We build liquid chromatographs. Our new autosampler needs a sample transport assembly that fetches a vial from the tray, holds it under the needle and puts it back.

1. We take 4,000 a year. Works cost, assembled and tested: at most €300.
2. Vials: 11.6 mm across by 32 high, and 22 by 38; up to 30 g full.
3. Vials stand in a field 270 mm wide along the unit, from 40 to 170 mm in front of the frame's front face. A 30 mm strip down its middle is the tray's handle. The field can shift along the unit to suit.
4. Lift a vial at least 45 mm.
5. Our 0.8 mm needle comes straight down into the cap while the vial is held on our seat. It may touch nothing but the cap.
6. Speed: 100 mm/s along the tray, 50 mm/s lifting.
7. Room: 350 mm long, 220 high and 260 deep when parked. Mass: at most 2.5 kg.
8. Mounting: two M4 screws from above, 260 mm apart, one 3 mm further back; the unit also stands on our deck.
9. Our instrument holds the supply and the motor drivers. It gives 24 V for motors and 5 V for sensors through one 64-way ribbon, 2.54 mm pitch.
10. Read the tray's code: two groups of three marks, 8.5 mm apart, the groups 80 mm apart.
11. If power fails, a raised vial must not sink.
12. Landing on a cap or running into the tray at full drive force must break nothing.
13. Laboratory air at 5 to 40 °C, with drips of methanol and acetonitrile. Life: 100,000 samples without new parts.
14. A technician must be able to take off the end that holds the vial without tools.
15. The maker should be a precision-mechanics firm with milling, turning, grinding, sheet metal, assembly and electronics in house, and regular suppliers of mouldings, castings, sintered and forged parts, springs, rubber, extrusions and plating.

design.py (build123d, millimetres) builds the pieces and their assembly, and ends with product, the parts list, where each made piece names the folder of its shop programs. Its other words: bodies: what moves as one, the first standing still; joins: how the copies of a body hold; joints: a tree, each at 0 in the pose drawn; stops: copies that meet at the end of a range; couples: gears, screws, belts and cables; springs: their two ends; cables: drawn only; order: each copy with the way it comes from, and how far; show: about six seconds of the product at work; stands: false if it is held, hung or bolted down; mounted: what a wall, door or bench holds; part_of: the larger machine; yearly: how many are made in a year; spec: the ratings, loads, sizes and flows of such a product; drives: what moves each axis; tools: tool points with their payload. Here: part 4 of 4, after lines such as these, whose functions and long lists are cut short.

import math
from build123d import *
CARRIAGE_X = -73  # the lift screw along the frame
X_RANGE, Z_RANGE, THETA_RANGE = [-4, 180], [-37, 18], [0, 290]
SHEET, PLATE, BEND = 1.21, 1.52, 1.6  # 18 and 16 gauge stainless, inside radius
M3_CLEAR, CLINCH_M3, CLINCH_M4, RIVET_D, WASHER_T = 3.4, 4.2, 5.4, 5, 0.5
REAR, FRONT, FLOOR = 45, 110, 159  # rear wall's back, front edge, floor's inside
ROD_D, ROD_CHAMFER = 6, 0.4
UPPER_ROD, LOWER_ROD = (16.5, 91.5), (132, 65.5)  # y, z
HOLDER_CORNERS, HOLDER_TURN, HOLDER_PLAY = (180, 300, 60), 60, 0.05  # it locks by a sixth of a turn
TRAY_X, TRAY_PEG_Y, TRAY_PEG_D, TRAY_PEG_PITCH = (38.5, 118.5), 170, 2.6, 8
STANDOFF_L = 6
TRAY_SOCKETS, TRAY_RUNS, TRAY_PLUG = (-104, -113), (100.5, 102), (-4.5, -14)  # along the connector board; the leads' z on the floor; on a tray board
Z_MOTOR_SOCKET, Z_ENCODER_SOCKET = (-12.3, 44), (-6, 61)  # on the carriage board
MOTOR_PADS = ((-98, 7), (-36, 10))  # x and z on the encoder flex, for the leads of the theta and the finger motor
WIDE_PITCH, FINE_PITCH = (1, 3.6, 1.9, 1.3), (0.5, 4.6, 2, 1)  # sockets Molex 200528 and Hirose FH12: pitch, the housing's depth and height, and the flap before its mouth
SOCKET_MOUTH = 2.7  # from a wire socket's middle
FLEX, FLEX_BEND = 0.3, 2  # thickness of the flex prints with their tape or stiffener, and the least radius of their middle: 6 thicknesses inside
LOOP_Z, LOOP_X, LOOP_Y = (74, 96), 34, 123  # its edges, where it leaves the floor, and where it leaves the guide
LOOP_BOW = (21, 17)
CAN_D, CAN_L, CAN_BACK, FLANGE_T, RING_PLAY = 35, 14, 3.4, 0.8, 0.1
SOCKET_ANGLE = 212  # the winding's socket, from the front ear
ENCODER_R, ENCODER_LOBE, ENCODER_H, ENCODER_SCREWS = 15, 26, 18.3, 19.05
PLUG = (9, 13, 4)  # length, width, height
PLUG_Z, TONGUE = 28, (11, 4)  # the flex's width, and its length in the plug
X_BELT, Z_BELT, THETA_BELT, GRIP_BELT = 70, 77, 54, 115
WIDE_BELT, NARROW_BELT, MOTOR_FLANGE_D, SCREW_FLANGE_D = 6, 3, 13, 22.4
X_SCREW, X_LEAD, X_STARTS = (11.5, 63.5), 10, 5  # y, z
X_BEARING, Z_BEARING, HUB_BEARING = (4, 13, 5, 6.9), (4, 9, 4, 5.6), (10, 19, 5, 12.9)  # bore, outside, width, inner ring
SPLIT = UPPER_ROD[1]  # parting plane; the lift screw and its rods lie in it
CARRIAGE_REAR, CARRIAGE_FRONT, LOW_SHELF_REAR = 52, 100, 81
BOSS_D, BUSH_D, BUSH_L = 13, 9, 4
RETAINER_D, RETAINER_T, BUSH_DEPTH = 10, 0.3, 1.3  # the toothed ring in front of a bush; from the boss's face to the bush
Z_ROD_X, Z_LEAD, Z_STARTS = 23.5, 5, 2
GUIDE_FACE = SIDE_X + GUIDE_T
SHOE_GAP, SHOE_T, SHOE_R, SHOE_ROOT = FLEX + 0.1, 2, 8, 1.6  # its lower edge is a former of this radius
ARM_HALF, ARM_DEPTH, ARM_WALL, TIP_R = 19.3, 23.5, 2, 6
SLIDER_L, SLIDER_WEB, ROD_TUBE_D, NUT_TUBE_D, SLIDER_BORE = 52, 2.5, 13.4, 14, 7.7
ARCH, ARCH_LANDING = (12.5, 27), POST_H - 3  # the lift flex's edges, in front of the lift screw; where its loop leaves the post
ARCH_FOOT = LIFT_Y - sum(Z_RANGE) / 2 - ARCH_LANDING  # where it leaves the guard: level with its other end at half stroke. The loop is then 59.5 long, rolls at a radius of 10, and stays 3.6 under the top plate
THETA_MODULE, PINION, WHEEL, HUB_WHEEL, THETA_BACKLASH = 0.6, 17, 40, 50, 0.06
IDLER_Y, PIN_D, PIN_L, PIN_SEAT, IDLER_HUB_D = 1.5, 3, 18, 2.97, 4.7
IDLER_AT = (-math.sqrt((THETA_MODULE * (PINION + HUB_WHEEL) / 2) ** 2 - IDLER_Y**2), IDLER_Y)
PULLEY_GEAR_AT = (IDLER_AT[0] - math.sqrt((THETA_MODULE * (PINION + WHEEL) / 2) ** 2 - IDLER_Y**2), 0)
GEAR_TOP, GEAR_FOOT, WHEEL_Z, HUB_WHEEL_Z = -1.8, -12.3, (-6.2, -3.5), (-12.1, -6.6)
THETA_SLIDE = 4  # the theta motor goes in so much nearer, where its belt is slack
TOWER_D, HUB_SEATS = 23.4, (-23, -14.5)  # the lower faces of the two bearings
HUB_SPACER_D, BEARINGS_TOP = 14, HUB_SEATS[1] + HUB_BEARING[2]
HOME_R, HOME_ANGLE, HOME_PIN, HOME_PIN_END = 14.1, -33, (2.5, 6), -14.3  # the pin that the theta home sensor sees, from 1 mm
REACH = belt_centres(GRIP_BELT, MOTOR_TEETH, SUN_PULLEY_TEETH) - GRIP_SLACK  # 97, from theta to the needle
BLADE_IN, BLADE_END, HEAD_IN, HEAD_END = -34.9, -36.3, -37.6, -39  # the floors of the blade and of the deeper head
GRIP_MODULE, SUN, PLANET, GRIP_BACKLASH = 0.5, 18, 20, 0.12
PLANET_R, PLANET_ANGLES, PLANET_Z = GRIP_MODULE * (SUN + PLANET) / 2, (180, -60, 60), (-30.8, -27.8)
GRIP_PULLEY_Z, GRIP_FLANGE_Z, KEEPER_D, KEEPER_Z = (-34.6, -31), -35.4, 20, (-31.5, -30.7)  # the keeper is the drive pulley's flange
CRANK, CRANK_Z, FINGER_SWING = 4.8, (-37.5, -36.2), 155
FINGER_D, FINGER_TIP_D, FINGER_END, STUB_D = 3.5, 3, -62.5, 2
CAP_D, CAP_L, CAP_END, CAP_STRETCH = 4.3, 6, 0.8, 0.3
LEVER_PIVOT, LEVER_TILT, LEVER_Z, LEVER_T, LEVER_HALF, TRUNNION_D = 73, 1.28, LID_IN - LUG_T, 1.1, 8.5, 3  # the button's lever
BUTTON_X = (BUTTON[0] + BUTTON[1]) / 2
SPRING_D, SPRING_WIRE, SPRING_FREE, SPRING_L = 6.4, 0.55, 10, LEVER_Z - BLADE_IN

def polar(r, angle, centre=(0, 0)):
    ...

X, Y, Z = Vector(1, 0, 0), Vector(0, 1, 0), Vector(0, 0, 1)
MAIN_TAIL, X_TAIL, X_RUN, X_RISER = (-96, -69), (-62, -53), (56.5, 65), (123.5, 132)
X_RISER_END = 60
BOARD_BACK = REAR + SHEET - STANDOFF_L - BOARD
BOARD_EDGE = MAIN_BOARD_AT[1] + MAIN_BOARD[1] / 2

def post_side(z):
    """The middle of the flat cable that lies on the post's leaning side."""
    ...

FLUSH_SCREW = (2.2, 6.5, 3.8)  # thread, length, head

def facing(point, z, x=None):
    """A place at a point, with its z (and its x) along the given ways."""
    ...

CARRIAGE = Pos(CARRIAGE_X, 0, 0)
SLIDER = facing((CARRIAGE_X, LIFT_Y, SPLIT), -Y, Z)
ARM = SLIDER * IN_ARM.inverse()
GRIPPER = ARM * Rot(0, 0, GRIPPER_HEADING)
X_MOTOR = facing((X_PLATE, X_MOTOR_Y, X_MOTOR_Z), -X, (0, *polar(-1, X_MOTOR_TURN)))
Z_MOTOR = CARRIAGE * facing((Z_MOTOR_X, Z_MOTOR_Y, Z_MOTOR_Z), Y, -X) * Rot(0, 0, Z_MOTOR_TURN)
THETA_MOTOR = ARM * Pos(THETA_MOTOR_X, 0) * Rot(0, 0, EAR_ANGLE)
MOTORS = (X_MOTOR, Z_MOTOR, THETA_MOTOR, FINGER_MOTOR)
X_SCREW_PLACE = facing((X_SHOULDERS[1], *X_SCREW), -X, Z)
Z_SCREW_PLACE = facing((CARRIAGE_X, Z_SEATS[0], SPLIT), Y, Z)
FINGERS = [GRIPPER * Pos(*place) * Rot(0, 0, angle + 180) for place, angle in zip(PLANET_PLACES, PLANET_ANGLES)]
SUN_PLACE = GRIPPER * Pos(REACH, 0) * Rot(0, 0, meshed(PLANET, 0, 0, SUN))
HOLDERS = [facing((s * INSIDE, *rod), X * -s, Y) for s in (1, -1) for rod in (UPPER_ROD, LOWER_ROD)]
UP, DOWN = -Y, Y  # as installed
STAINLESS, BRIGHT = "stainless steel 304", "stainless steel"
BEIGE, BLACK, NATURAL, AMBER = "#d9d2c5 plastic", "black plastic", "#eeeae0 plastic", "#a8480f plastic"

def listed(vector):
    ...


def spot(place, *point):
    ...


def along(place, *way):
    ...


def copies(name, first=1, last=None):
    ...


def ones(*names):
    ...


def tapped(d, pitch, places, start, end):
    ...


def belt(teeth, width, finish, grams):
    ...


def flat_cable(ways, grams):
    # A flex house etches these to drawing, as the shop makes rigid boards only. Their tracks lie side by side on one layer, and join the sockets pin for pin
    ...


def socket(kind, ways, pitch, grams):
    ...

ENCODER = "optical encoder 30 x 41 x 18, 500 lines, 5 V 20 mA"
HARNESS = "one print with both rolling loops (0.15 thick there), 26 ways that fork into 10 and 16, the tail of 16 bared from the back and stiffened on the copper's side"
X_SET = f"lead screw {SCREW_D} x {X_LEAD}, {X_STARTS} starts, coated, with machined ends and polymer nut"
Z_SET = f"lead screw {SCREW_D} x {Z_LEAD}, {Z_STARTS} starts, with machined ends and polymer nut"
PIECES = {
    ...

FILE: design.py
    "Motor plug": {"bought": "crimp plug, 4 ways, 2 mm pitch, keyed, 2 A", "material": "PA6", "finish": "white plastic", "grams": 0.4},
    "Encoder": {"bought": ENCODER, "material": "PBT-GF30", "finish": BLACK, "grams": 10},
    "Encoder base": {"bought": f"base plate 30 x 41 with holes {ENCODER_SCREWS} apart, sold with the encoder", "material": "PBT-GF30", "finish": BLACK, "grams": 2},
    "Code wheel": {"bought": ENCODER, "material": "PC", "finish": "clear", "grams": 0.5},
    "Encoder plug": {"bought": "flex crimp plug, 5 ways, 2.54 mm pitch, keyed", "material": "PBT-GF30", "finish": "#2b5fb0 plastic", "grams": 0.6},
    "X screw": {"bought": X_SET, "material": STAINLESS, "finish": "#8a6444 paint", "grams": 44},
    "X nut": {"bought": X_SET, "material": "acetal (POM)", "finish": BLACK, "grams": 2.5},
    "Z screw": {"bought": Z_SET, "material": STAINLESS, "finish": BRIGHT, "grams": 26},
    "Z nut": {"bought": Z_SET, "material": "acetal (POM)", "finish": BLACK, "grams": 1.3},
    "X belt": belt(X_BELT, WIDE_BELT, "#c2571a plastic", 1.2),
    "Z belt": belt(Z_BELT, WIDE_BELT, "#c2571a plastic", 1.3),
    "Theta belt": belt(THETA_BELT, NARROW_BELT, "#c2571a plastic", 0.5),
    "Gripper belt": belt(GRIP_BELT, NARROW_BELT, "#c2571a plastic", 1),
    # the harness is one part, without a splice; it is drawn as its stretches on frame, carriage and arm
    "Main flex": flat_cable(HARNESS, 2.5), "Carriage flex": flat_cable(HARNESS, 1.6), "Arm flex": flat_cable(HARNESS, 0.3),
    "X motor flex": flat_cable("8 ways", 1.2),
    "Encoder flex": flat_cable("16 ways that fork to two plugs and two sets of pads", 0.7),
    "Main socket": socket("Molex 200528", 26, WIDE_PITCH[0], 0.5),
    "X socket": socket("Molex 200528", 8, WIDE_PITCH[0], 0.2),
    "Carriage socket": socket("Molex 200528", 10, WIDE_PITCH[0], 0.2),
    "Arm socket": socket("Hirose FH12", 16, FINE_PITCH[0], 0.2),
    "X bearing inner": {"bought": "BEARING 624"}, "X bearing outer": {"bought": "BEARING 624"},
    "Z bearing inner": {"bought": "BEARING 684"}, "Z bearing outer": {"bought": "BEARING 684"},
    "Hub bearing inner": {"bought": "BEARING 6800"}, "Hub bearing outer": {"bought": "BEARING 6800"},
    "Bush": {"bought": f"sintered bronze bush {ROD_D} x {BUSH_D} x {BUSH_L}, ISO 2795, oil-filled", "material": "sintered bronze", "finish": "bronze", "grams": 0.95},
    "Retainer": {"bought": f"toothed push-in retaining ring for a {RETAINER_D} mm bore", "material": "stainless spring steel 301", "finish": BRIGHT, "grams": 0.07},
    "Hub spacer": {"bought": f"steel spacer sleeve {HUB_BEARING[0]} x {HUB_SPACER_D} x 3.5", "material": "steel", "finish": "zinc steel", "grams": 2},
    "Drag washer": {"bought": "wave spring washer for a 19 mm bearing seat, 18.6 x 15.3 x 0.25, free height 1.9, 25 N at 1", "material": "spring steel", "finish": "blackened steel", "flexible": True, "grams": 0.17},
    "E-clip": {"bought": "DIN6799 3.2"},
    "Rod clip": {"bought": "DIN6799 5"},
    "Circlip": {"bought": "shaft circlip DIN 471 8 x 0.8, groove 7.6 x 0.9", "material": "spring steel", "finish": "blackened steel", "flexible": True, "grams": 0.235},
    "Gear pin": {"bought": f"ISO2338 {PIN_D}x{PIN_L}"},
    "Home pin": {"bought": f"ISO2338 {HOME_PIN[0]}x{HOME_PIN[1]}"},
    # The M3 screws are set with medium-strength thread locker.
    "Frame screw": {"bought": "ISO7045 M3x5"},
    "Motor screw": {"bought": "ISO7045 M3x4"},
    "Hexagon screw": {"bought": "ISO4017 M3x4"},  # under the theta encoder, where a spanner reaches it to tension the belt
    "Slide screw": {"bought": "ISO7045 M3x6"},
    "Encoder screw": {"bought": "ISO7045 M2x8"},
    "Tapping screw": {"bought": "TAPPING 2.9x9.5"},
    "Black screw": {"bought": "TAPPING 2.9x9.5", "finish": "blackened steel"},
    "Small screw": {"bought": "TAPPING 2.2x6.5"},
    "Long small screw": {"bought": "TAPPING 2.2x9.5"},
    "Countersunk screw": {"bought": "countersunk tapping screw ISO 7050 ST2.2 x 6.5, cross recess", "material": "steel", "finish": "zinc steel", "grams": 0.15,
                          "threads": [{"male": True, "d": FLUSH_SCREW[0], "pitch": -0.8, "from": [0, 0, -PLATE], "to": [0, 0, -FLUSH_SCREW[1]]}]},
    "Washer": {"bought": "ISO7089 M3"},
    "Small washer": {"bought": "ISO7089 M2.5"},
    "Square nut": {"bought": "square nut DIN 557 M3, 5.5 x 2.4", "material": "steel", "finish": "zinc steel", "grams": 0.45, "threads": tapped(3, 0.5, [(0, 0)], 0, 2.4)},
    # The clinch fasteners are the hardened stainless ones for stainless sheet (PEM SP-M3-1, SP-M4-1 and SO4-M3-6).
    "Clinch nut": {"bought": "CLINCH M3", "material": "stainless steel 420", "finish": BRIGHT},
    "Mounting nut": {"bought": "CLINCH M4", "material": "stainless steel 420", "finish": BRIGHT},
    "Standoff": {"bought": f"STANDOFF M3x{STANDOFF_L}", "material": "stainless steel 420", "finish": BRIGHT},
    "Flush rivet": {"bought": f"self-clinching flush rivet {RIVET_D} mm, hardened to 45 HRC, for two stainless sheets of 1.2", "material": "stainless steel 420", "finish": BRIGHT, "grams": 0.38},
}


def stator(k):
    return [f"{name}-{k}" for name in ("Motor", "Motor plug", "Encoder adapter", "Encoder base", "Encoder", "Encoder plug")] + copies("Encoder screw", 2 * k - 1, 2 * k)


def rotor_parts(k):
    return [f"{name}-{k}" for name in ("Motor rotor", "Code wheel")]


BODIES = {
    "frame": ones("Main frame"),
    "x screw": [*ones("X screw", "Screw pulley", "E-clip"), *copies("X bearing inner", 1, 2)],
    "x rotor": [*rotor_parts(1), "Motor pulley-1"],
    "carriage": [*ones("Carriage", "Flex guide", "Carriage flex", "Carriage board", "Carriage socket", "X nut", "Z belt"), *copies("Bush", 1, 3), *copies("Retainer", 1, 3), *copies("Z rod", 1, 2), *copies("Rod clip", 1, 2),
                 *copies("Z bearing outer", 1, 2), *stator(2), *copies("Slide screw", 3, 4), *copies("Washer", 3, 4), *copies("Square nut", 3, 4),
                 *copies("Small screw", 1, 2), *copies("Small washer", 1, 2), *copies("Long small screw", 1, 2)],
    "z screw": ["Z screw-1", "Lift pulley-1", *copies("E-clip", 2, 3), *copies("Z bearing inner", 1, 2)],
    "z rotor": [*rotor_parts(2), "Motor pulley-2"],
    "arm": [*ones("Arm housing", "Arm plate", "Arm board", "Flex post", "Arm flex", "Encoder flex", "Z nut", "Theta belt", "Drag washer", "Drag plate", "Hexagon screw"), *copies("Bush", 4, 6), *copies("Retainer", 4, 6),
            *copies("Arm socket", 1, 2), *copies("Gear pin", 1, 2), *copies("Hub bearing outer", 1, 2), *stator(3), *stator(4), *copies("Tapping screw", 5, 8), *copies("Motor screw", 1, 2),
            *copies("Clinch nut", 6, 7), *copies("Small screw", 3, 4), *copies("Small washer", 3, 4), *copies("Long small screw", 3, 4)],
    "theta rotor": [*rotor_parts(3), "Motor pulley-3"],
    "pulley gear": ones("Pulley gear"),
    "idler gear": ones("Idler gear"),
    # the button's wedge locks the hub's bayonet in the lid without play, so they move as one
    "gripper": [*ones("Gripper lid", "Gripper body", "Theta hub", "Hub spacer", "Hub gear", "Home pin", "Circlip", "Needle tube", "Gripper belt", "Button spring"), *copies("Hub bearing inner", 1, 2),
                *copies("Small screw", 5, 8)],
    "button": ones("Release button"),
    "finger rotor": [*rotor_parts(4), *ones("Finger shaft", "Gripper pulley")],
    "sun": ones("Sun wheel"),
    **{f"finger {k}": [f"{name}-{k}" for name in ("Finger", "Planet", "Finger cap")] for k in (1, 2, 3)},
}

NUT_SHEETS = ["Main frame-1"] * 3 + ["Front flange-1"] * 2 + ["Arm plate-1"] * 2
NEAR, FAR = "Motor end plate-1", "Far end plate-1"
RIVET_SHEETS = [("Top plate-1", end) for end in (NEAR, FAR, FAR)] + [("Main frame-1", end) for end in (NEAR, NEAR, FAR, FAR, NEAR, FAR)]
PULLEY_SEATS = [*zip(copies("Motor pulley", 1, 3), copies("Motor rotor", 1, 3)), ("Screw pulley-1", "X screw-1"), ("Lift pulley-1", "Z screw-1")]  # on a flat, up to its shoulder
PRESSED = [
    *zip(copies("Clinch nut", 1, 7), NUT_SHEETS), *((nut, "Top plate-1") for nut in copies("Mounting nut", 1, 2)), *((post, "Main frame-1") for post in copies("Standoff", 1, 4)),
    *((pin, sheet) for pin, sheets in zip(copies("Flush rivet", 1, 9), RIVET_SHEETS) for sheet in sheets),
    *zip(copies("Rod holder", 1, 4), copies("X rod", 1, 2) * 2),
    *((f"X bearing {ring}-{k}", seat) for k in (1, 2) for ring, seat in (("outer", f"Bearing block-{k}"), ("inner", "X screw-1"))),
    *((ring, "Carriage-1") for ring in copies("Z bearing outer", 1, 2)), ("Z bearing inner-1", "Z screw-1"),  # the lower journal slides in its bearing
    *((f"Hub bearing {ring}-{k}", seat) for k in (1, 2) for ring, seat in (("outer", "Arm housing-1"), ("inner", "Theta hub-1"))),
    *((part, "Carriage-1") for part in (*copies("Bush", 1, 2), *copies("Retainer", 1, 3), *copies("Z rod", 1, 2))),  # Bush-3 and Bush-6 float in their slots
    *((part, "Arm housing-1") for part in (*copies("Bush", 4, 5), *copies("Retainer", 4, 6), *copies("Gear pin", 1, 2))),
    # a code wheel is held by the set screw it is sold with, and a plug by its contacts
    *((f"{part}-{k}", f"{seat}-{k}") for k in (1, 2, 3, 4) for part, seat in (("Code wheel", "Motor rotor"), ("Motor plug", "Motor"), ("Encoder plug", "Encoder"))),
    *((f"{part}-{k}", f"{seat}-{k}") for k in (1, 2, 3) for part, seat in (("Planet", "Finger"), ("Finger cap", "Finger"))),
    *PULLEY_SEATS, ("Hub gear-1", "Theta hub-1"), ("Home pin-1", "Hub gear-1"), ("Needle tube-1", "Gripper lid-1"),
]
CLIPPED = [("E-clip-1", "X screw-1"), ("E-clip-2", "Z screw-1"), ("E-clip-3", "Z screw-1"), ("Circlip-1", "Theta hub-1"),
           *zip(copies("Rod clip", 1, 2), copies("Z rod", 1, 2)), *zip(copies("Rod holder", 1, 4), (NEAR, NEAR, FAR, FAR)),
           *zip(copies("Encoder", 1, 4), copies("Encoder base", 1, 4))]
STAKED = [*((f"Sensor housing-{k}", other) for k in (1, 2) for other in (f"Tray board-{k}", "Main frame-1")), ("Flex guide-1", "Carriage-1"), ("Flex post-1", "Arm plate-1")]
CRIMPED = [(f"Encoder plug-{k}", "Encoder flex-1") for k in (3, 4)]
SOLDERED = [*((part, "Connector board-1") for part in ones("Main socket", "X socket")), ("Carriage socket-1", "Carriage board-1"), *((part, "Arm board-1") for part in copies("Arm socket", 1, 2))]
GLUED = [("Finger shaft-1", "Motor rotor-4"),
         # the flat cables lie on transfer tape
         ("Main flex-1", "Main frame-1"), ("X motor flex-1", "Main frame-1"), ("Carriage flex-1", "Flex guide-1"), ("Arm flex-1", "Flex post-1"), ("Encoder flex-1", "Arm plate-1")]


def hinge(name, on, place, way=1, **more):
    """A body's turn about the z of a place."""
    return {"name": name, "type": "hinge", "on": on, "moves": name, "at": spot(place, 0, 0, 0), "axis": along(place, 0, 0, way), **more}


JOINTS = [
    {"name": "x", "type": "slide", "on": "frame", "moves": "carriage", "at": [CARRIAGE_X, *UPPER_ROD], "axis": listed(X), "range": X_RANGE},
    # the lift goes right down only with the fingers swung out over the tray
    {"name": "z", "type": "slide", "on": "carriage", "moves": "arm", "at": spot(SLIDER, 0, -Z_ROD_X, -SLIDER_L / 2), "axis": listed(UP), "range": Z_RANGE, "after": {"theta": 167}},
    {**hinge("gripper", "arm", ARM * Pos(0, 0, HUB_SEATS[1]), -1, range=THETA_RANGE), "name": "theta"},
    {**hinge("finger 1", "gripper", FINGERS[0] * Pos(0, 0, PLANET_Z[1]), range=[0, FINGER_SWING]), "name": "grip"},
    *(hinge(f"finger {k + 1}", "gripper", FINGERS[k] * Pos(0, 0, PLANET_Z[1])) for k in (1, 2)),
    hinge("sun", "gripper", SUN_PLACE * Pos(0, 0, GRIP_PULLEY_Z[1])),
    # its stator is on the arm, on the same axis; its turn is counted from the gripper
    hinge("finger rotor", "gripper", GRIPPER * Pos(0, 0, BLADE_IN)),
    hinge("x screw", "frame", X_SCREW_PLACE),
    hinge("x rotor", "frame", X_MOTOR),
    hinge("z screw", "carriage", Z_SCREW_PLACE),
    hinge("z rotor", "carriage", Z_MOTOR),
    hinge("idler gear", "arm", ARM * Pos(*IDLER_AT, WHEEL_Z[0])),
    hinge("pulley gear", "arm", ARM * Pos(*PULLEY_GEAR_AT, WHEEL_Z[0])),
    hinge("theta rotor", "arm", THETA_MOTOR),
    {**hinge("button", "gripper", GRIPPER * facing((LEVER_PIVOT, 0, LEVER_Z), -Y), range=[0, LEVER_TILT]), "name": "release"},
]

COUPLES = [
    {"follows": "x screw", "drive": "x", "ratio": 360 / X_LEAD, "between": ones("X screw", "X nut"), "unit": True},
    {"follows": "x rotor", "drive": "x screw", "between": ones("Motor pulley", "Screw pulley"), "belt": "X belt-1"},
    {"follows": "z screw", "drive": "z", "ratio": 360 / Z_LEAD, "between": ones("Z screw", "Z nut"), "unit": True},
    {"follows": "z rotor", "drive": "z screw", "between": ["Motor pulley-2", "Lift pulley-1"], "belt": "Z belt-1"},
    {"follows": "idler gear", "drive": "theta", "ratio": HUB_WHEEL / PINION, "between": ones("Idler gear", "Hub gear")},
    {"follows": "pulley gear", "drive": "idler gear", "ratio": -WHEEL / PINION, "between": ones("Pulley gear", "Idler gear")},
    {"follows": "theta rotor", "drive": "pulley gear", "between": ["Motor pulley-3", "Pulley gear-1"], "belt": "Theta belt-1"},
    {"follows": "sun", "drive": "grip", "ratio": -PLANET / SUN, "between": ones("Sun wheel", "Planet")},
    *({"follows": f"finger {k}", "drive": "sun", "ratio": -SUN / PLANET, "between": [f"Planet-{k}", "Sun wheel-1"]} for k in (2, 3)),
    {"follows": "finger rotor", "drive": "sun", "between": ones("Gripper pulley", "Sun wheel"), "belt": "Gripper belt-1"},
]


def put(parts, way=None, travel=30, **more):
    return {"put": [parts] if isinstance(parts, str) else parts, **({"from": listed(way), "travel": travel} if way else {}), **more}


def laid(part, how="wound"):
    return put(part, in_place=how)


def group(name, *steps):
    return {"group": name, "steps": list(steps)}


def bearing(kind, k):
    return [f"{kind} bearing inner-{k}", f"{kind} bearing outer-{k}"]


def encoder_steps(k):
    """Adapter and base are screwed to the motor's back, the encoder is latched on, and both get their plugs."""
    motor = MOTORS[k - 1]
    back = along(motor, 0, 0, 1)
    return [put(f"Motor plug-{k}", path=[along(motor, *polar(2.5, SOCKET_ANGLE), 0), along(motor, 0, 0, 35)]),
            put(f"Encoder adapter-{k}", back, 20), put(f"Encoder base-{k}", back, 15), put(copies("Encoder screw", 2 * k - 1, 2 * k), back, 15),
            put([f"Encoder-{k}", f"Code wheel-{k}"], back, 15), put(f"Encoder plug-{k}", along(motor, -1, 0, 0), 5)]


def motor_unit(k):
    return [f"Motor-{k}", f"Motor rotor-{k}"]


def bushes(numbers, way):
    return [put([f"{name}-{k}" for k in numbers], way, 8) for name in ("Bush", "Retainer")]


def rod_holder_step(k):
    place = HOLDERS[k - 1]
    return put(f"Rod holder-{k}", along(place, 0, 0, -1), 10, turn={"at": spot(place, 0, 0, 0), "axis": along(place, 0, 0, 1), "angle": HOLDER_TURN})


ORDER = [
    # the flex sockets are soldered with the boards' other parts
    group("connector board", put("Connector board-1"), put(ones("Main socket", "X socket"), -Z, 5)),
    group("carriage board", put("Carriage board-1"), put("Carriage socket-1", -Z, 5)),
    group("arm board", put("Arm board-1"), put("Arm socket-1", DOWN, 5), put("Arm socket-2", UP, 5)),
    *(group(f"finger {k}", put(f"Finger-{k}"), put(f"Planet-{k}", UP, 8)) for k in (1, 2, 3)),
    # the belt goes round the sun first, and the first finger down through it; a nest holds the three fingers shut, with their dimples toward the sun
    group("planet set", put("Needle tube-1"), put("Sun wheel-1", UP, 12), put("Gripper belt-1", UP, 15),
          put("@finger 1", path=[along(FINGERS[0], -15, 0, 0), listed(UP * 45)]), *(put(f"@finger {k + 1}", along(FINGERS[k], -1, 0, 0), 15) for k in (1, 2))),
    group("hub gear", put("Hub gear-1"), put("Home pin-1", DOWN, 8)),
    group("arm plate", put("Arm plate-1"), put(copies("Clinch nut", 6, 7), DOWN, 6), put("Flex post-1", UP, 10)),
    # each pulley is pressed onto the bare motor, with the shaft's rear end on an anvil
    group("x motor", put(motor_unit(1)), put("Motor pulley-1", X, 15), *encoder_steps(1)),
    group("z motor", put(motor_unit(2)), put("Motor pulley-2", UP, 15)),
    group("theta motor", put(motor_unit(3)), put("Motor pulley-3", DOWN, 15)),
    group("finger motor", put(motor_unit(4)), put("Finger shaft-1", DOWN, 15)),
    group("lift arm", put("Arm housing-1"), *bushes((4, 6), UP), *bushes((5,), DOWN),
          put(bearing("Hub", 1), DOWN, 10), put("Hub spacer-1", UP, 25), put(bearing("Hub", 2), UP, 25),
          put("Theta hub-1", DOWN, 30),  # against a sleeve on the upper inner ring: the spacer takes the force past the balls
          put(copies("Gear pin", 1, 2), UP, 25), put("@arm board", UP, 25), put(copies("Small screw", 3, 4), UP, 30),
          put("Drag washer-1", UP, 15), put("Drag plate-1", UP, 15), put("@hub gear", UP, 20), put("Circlip-1", UP, 12),
          put("Pulley gear-1", UP, 15), put("Theta belt-1", UP, 15), put("Idler gear-1", UP, 15),
          # the encoder flex is plugged in while the tub is open
          laid("Encoder flex-1", "threaded"), put("@arm plate", UP, 45), put(copies("Tapping screw", 5, 6), UP, 25),
          # the theta pulley drops into its slack belt, and the motor is drawn back to tension it
          put("@theta motor", path=[along(ARM, THETA_SLIDE, 0, 0), along(ARM, 0, 0, 35)]), put(ones("Motor screw", "Hexagon screw"), UP, 20), put("Tapping screw-7", UP, 25),
          put("Gripper lid-1", DOWN, 10, turn={"at": spot(ARM, 0, 0, 0), "axis": listed(DOWN), "angle": 90}), put("Release button-1", DOWN, 15), put("Gripper pulley-1", DOWN, 15),
          put("@planet set", DOWN, 15), put("Button spring-1", DOWN, 15), put("Gripper body-1", DOWN, 45), put(copies("Small screw", 5, 8), DOWN, 15),
          put("@finger motor", UP, 45), put(["Tapping screw-8", "Motor screw-2"], UP, 20), *encoder_steps(3), *encoder_steps(4),
          put(ones("Z screw", "Z nut"), DOWN, 100), put(copies("Small washer", 3, 4), DOWN, 8), put(copies("Long small screw", 3, 4), DOWN, 15)),
    *(group(f"block {k}", put(f"Bearing block-{k}"), put(bearing("X", k), X * side, 10)) for k, side in ((1, -1), (2, 1))),
    group("carriage", put("Carriage-1"), *bushes((1,), -X), *bushes((2, 3), X), put("Flex guide-1", X, 10),
          put("@z motor", DOWN, 20), put(copies("Washer", 3, 4), UP, 8), put(copies("Slide screw", 3, 4), UP, 12), put(copies("Square nut", 3, 4), DOWN, 20), *encoder_steps(2),
          put("@carriage board", -Z, 10), put(copies("Small screw", 1, 2), -Z, 12), put("@lift arm", Z, 60),
          put(bearing("Z", 1), UP, 20), put(bearing("Z", 2), DOWN, 10), put(copies("E-clip", 2, 3), Z, 15),
          put(copies("Z rod", 1, 2), UP, 130), put(copies("Rod clip", 1, 2), Z, 15),
          put("Lift pulley-1", UP, 15), laid("Z belt-1"),  # slack, over the motor pulley's flange and the lift pulley's free end
          put(ones("X screw", "X nut"), UP, 20), put(copies("Small washer", 1, 2), UP, 8), put(copies("Long small screw", 1, 2), UP, 20),
          put("@block 1", -X, 30), put("@block 2", X, 45), put("E-clip-1", -Z, 15)),
    *(group(f"tray sensor {k}", put(f"Sensor housing-{k}"), put(f"Tray board-{k}", -Z, 6)) for k in (1, 2)),
    group("front flange", put("Front flange-1"), put("Clinch nut-4", -X, 6), put("Clinch nut-5", X, 6)),
    group("top plate", put("Top plate-1"), put(copies("Mounting nut", 1, 2), DOWN, 6)),
    # the frame is riveted empty
    put("Main frame-1"), put(copies("Clinch nut", 1, 3), Z, 6), put(copies("Standoff", 1, 4), Z, 10),
    *(put(f"@tray sensor {k}", path=[[0, 0, -2.2], [0, -30, 0]]) for k in (1, 2)),
    put("@top plate", UP, 30), put(copies("Frame screw", 1, 3), -Z, 10),
    put("Motor end plate-1", X, 45), put("Far end plate-1", -X, 45), put(copies("Flush rivet", 1, 3), UP, 8),
    put(copies("Flush rivet", 4, 7), -Z, 8), put(copies("Flush rivet", 8, 9), DOWN, 8),
    put("@connector board", -Z, 10), put(copies("Frame screw", 6, 9), -Z, 12), laid("X motor flex-1", "threaded"),
    # the carriage goes in from the front, and the rods through the end plates; both come out the same way
    put("@carriage", path=[[0, 2.4, 0], [0, 0, 90]]), put(copies("X rod", 1, 2), X, 320), *(rod_holder_step(k) for k in (1, 2, 3, 4)),
    put([*copies("Tapping screw", 1, 4), *copies("Black screw", 1, 4)], UP, 15),
    put("X motor plate-1", X, 20), put(copies("Countersunk screw", 1, 2), X, 12),
    put("@x motor", -X, 20), *(put(f"Square nut-{k}", along(X_MOTOR, side, 0, 0), 10) for k, side in ((1, 1), (2, -1))), put(copies("Washer", 1, 2), X, 8), put(copies("Slide screw", 1, 2), X, 12),
    put("Screw pulley-1", X, 15), laid("X belt-1"),  # slack, over the motor pulley's flange and the screw pulley's free end
    # The harness goes in whole, from the open front: its tails into the arm's socket through the floor's window, into the carriage's through the rear wall's, and into the connector board's.
    # It is then slid under the hooks and the shoe, and taped down.
    laid(ones("Main flex", "Carriage flex", "Arm flex"), "threaded"),
    put("@front flange", path=[[0, -0.9, 0], [0, 0, 30]]), put("Frame screw-4", X, 10), put("Frame screw-5", -X, 10),
    put(copies("Finger cap", 1, 3), DOWN, 12),
]


def lead(d, finish, *points):
    """A cable through points (body, place, point, way), each given in its place's frame."""
    return {"d": d, "finish": finish, "through": [[body, spot(place, *point), along(place, *Vector(way).normalized())] for body, place, point, way in points]}


def run(d, finish, body, place, *points):
    return lead(d, finish, *((body, place, *point) for point in points))


def strands(a, b):
    count = int(b - a)
    return [a + (b - a) * (k + 0.5) / count for k in range(count)]


def tray_lead(x, z, down):
    """From a tray board along the floor, and out through the rear wall to the connector board."""
    y, behind = FLOOR - 0.8, BOARD_BACK - 1.5
    return run(1.2, AMBER, "frame", Location(), ((x + TRAY_PLUG[0] - SOCKET_MOUTH, TRAY_PEG_Y + TRAY_PLUG[1], 106), -X), ((x - 24, y, z), -X), ((down + 8, y, z), -X), ((down, y, z - 8), -Z),
               ((down, y, behind + 7), -Z), ((down, y - 7, behind), -Y), ((down, BOARD_EDGE - 1, behind), -Y))


def x_loop(z):
    """Up from the floor in a bow, and back to the guide's shoe."""
    out, high = LOOP_BOW
    return lead(1, AMBER, *(("frame", WORLD, (LOOP_X + x, FLOOR - h, z), way) for x, h, way in ((0, 0.55, X), (out, high, -Y), (0, 2 * high, -X))),
                ("carriage", CARRIAGE, (GUIDE_FACE + SHOE_R, LOOP_Y + 15, z), -X - Y), ("carriage", CARRIAGE, (GUIDE_FACE + FLEX / 2, LOOP_Y, z), -Y))


WORLD, WIRES = Location(), "white plastic"
PLUG_OUT = (*polar(1, SOCKET_ANGLE), 0)
PLUG_WIRES, PLUG_MOUTH = (*polar(CAN_D / 2 + 4, SOCKET_ANGLE), 7), (2 - ENCODER_LOBE - PLUG[0], 0, PLUG_Z)

CABLES = [
    *(x_loop(z) for z in strands(*LOOP_Z)),
    *(lead(1, AMBER, ("carriage", CARRIAGE, (GUIDE_FACE - 0.1, ARCH_FOOT, SPLIT + x), -Y), ("arm", SLIDER, (x, post_side(ARCH_LANDING) + 0.5, ARCH_LANDING), -Z)) for x in strands(*ARCH)),
    # X motor and encoder, to the tail behind the rear wall
    lead(1.4, WIRES, ("frame", X_MOTOR, PLUG_WIRES, PLUG_OUT), ("frame", WORLD, (130, 51, 26), Z), ("frame", WORLD, (130, X_RISER_END + 1, REAR - 1.1), Y)),
    lead(1.4, AMBER, ("frame", X_MOTOR, PLUG_MOUTH, -X), ("frame", WORLD, (X_RISER[0] + 2, X_RISER_END + 6, REAR - 1.1), X + Y)),
    # Z motor and encoder, to the carriage board
    lead(1.2, WIRES, ("carriage", Z_MOTOR, PLUG_WIRES, PLUG_OUT), ("carriage", CARRIAGE, (Z_MOTOR_SOCKET[0] - SOCKET_MOUTH, Z_MOTOR_SOCKET[1], CARRIAGE_REAR + 1.5), X)),
    lead(1.2, AMBER, ("carriage", Z_MOTOR, PLUG_MOUTH, -X), ("carriage", CARRIAGE, (*Z_ENCODER_SOCKET, CARRIAGE_REAR + 4.3), -Z)),
    # theta and finger motors, to their pads on the encoder flex
    *(lead(1.2, WIRES, ("arm", motor, PLUG_WIRES, PLUG_OUT), ("arm", ARM, (x + 2, 5, z), Y), ("arm", ARM, (x, ARM_HALF, z), Y)) for motor, (x, z) in zip(MOTORS[2:], MOTOR_PADS)),
    *(tray_lead(*way) for way in zip(TRAY_X, TRAY_RUNS, TRAY_SOCKETS)),
]

product = {
    "name": "Autosampler sample transport assembly",
    "yearly": 4000,
    "part_of": "HPLC autosampler",
    "stands": False,
    "mounted": ones("Top plate", "Motor end plate", "Far end plate", "Main frame"),  # the host's two screws pass the end plates' tabs and the top plate; the frame stands on its floor
    "pieces": PIECES,
    "bodies": BODIES,
    "joins": [[*pair, how] for pairs, how in ((PRESSED, "press"), (CLIPPED, "snap"), (STAKED, "stake"), (CRIMPED, "crimp"), (SOLDERED, "solder"), (GLUED, "glue")) for pair in pairs],
    "joints": JOINTS,
    "couples": COUPLES,
    "stops": [{"joint": "release", "at": 0, "between": ones("Release button", "Theta hub")}, {"joint": "release", "at": LEVER_TILT, "between": ones("Release button", "Gripper body")}],
    "springs": [{"copy": "Button spring-1", "from": ["gripper", spot(GRIPPER, BUTTON_X, 0, BLADE_IN)], "to": ["button", spot(GRIPPER, BUTTON_X, 0, BLADE_IN + SPRING_L)]}],
    # Each motor gives 20 mN m running and 45 holding. X: 2 to 1 on a lead of 10, 60% efficient. Z: 2 to 1 on a lead of 5, 45%. Theta: 13 to 1, 80%. Grip: 1.39 to 1, 85%.
    # As installed, the slide needs about 3 N for friction and 0.7 N to speed up in 0.1 s. The lift needs 4.4 N for arm and vial, 2.5 N for friction and 0.2 N to speed up;
    # unpowered, its screw gives back 0.5 mN m to the motor, a tenth of the detent. The swing needs 0.01 N m, 0.04 against its drag and 0.02 against the finger motor. The fingers press a 2 ml vial with 5 N in all.
    # Two meshes and the two reamed bores leave the needle's passage 0.5 mm of play each way, of the 1.65 that it has round the needle; the wedge leaves none.
    # The drag (25 N on acetal at a radius of 8, 0.04 N m) keeps the swing at one side of that play against the finger motor and the slide's starts.
    # Its land bears 0.19 MPa at 17 mm/s, and wears 0.01 in 100,000 samples, of the 0.9 that the wave washer is squeezed.
    # The lift's peak push puts 510 N on each hub bearing, of the 830 that it bears at rest, and 77 MPa in the gripper's lid (38 at rated push), which breaks at 130.
    # A knock slips the theta motor at 0.73 N m, with 49 MPa in the idler's teeth; the encoder sees the slip.
    "drives": [
        {"joint": "x", "by": motor_unit(1), "rated": 15, "peak": 30, "speed": 100},
        {"joint": "z", "by": motor_unit(2), "rated": 22, "peak": 45, "speed": 50},
        {"joint": "theta", "by": motor_unit(3), "rated": 0.2, "peak": 0.4, "speed": 120},
        {"joint": "grip", "by": motor_unit(4), "rated": 0.024, "peak": 0.05, "speed": 310, "with": "theta"},
    ],
    "tools": [{"on": "Gripper body-1", "at": spot(GRIPPER, REACH, 0, FINGER_END), "payload_kg": 0.03}],
    # Electrics. The host holds the supply and the four current-controlled drivers, and cuts them on overload; the unit has no stop button and no brake.
    # All comes in by one 64-way ribbon at the connector board's header J1.
    # 24 V from the host's drivers: 8 phases of 0.3 A (contacts and flex bear 0.5 A, the motor plugs 2 A).
    # 5 V from the host, 0.3 A: 4 encoders of 20 mA and 10 reflection sensors of 20 mA.
    # X motor (driver 0) and X encoder: connector board J3, X motor flex, two short leads.
    # Z motor (driver 1), Z encoder, X home and Z home sensors: J2 pins 17 to 26, main flex, X loop, carriage flex, carriage board J1; leads at its J2 and J3.
    # Theta motor (driver 2), finger motor (driver 3), their encoders, theta home and gripper sensors: J2 pins 1 to 16, the same way, on by the lift's loop and the arm flex to arm board J1.
    # From its J2 the encoder flex goes to both encoders' plugs (pins 5 to 8 and 9 to 12: GND, A, +5V, B) and to the pads of both motors' leads. Six tray sensors: two leads, connector board J4 and J5.
    # In the harness and the ribbon the phases lie together, with a ground track between them and any signal. The home and gripper sensors have 4.7 nF each, so a 24 V edge leaves under 0.04 V on them.
    "cables": CABLES,
    "order": ORDER,
    "show": [
        {"move": {"theta": 150, "x": 60}, "seconds": 1.3},
        {"move": {"x": 150, "theta": 200, "grip": 130}, "seconds": 1},
        {"move": {"z": -34}, "seconds": 0.7},
        {"move": {"grip": 57}, "seconds": 0.4},
        {"move": {"z": 15}, "seconds": 1},
        {"move": {"x": 0, "theta": 110}, "seconds": 1.5},
        {"move": {"z": -10}, "seconds": 0.5},
    ],
    "spec": {"grams": 2200, "volts": 24, "loads": [
        {"on": "Gripper body-1", "newtons": 22, "way": listed(UP), "at": spot(GRIPPER, REACH, 0, HEAD_END)},  # the lift's rated push
        {"on": "Finger-2", "newtons": 22, "way": listed(UP), "at": spot(FINGERS[1], CRANK, 0, FINGER_END)},  # the same, if one finger lands on a cap
        {"on": "Finger-1", "newtons": 15, "way": listed(X), "at": spot(FINGERS[0], CRANK, 0, FINGER_END + CAP_L)},  # the slide's, if a finger meets the tray
    ]},
}
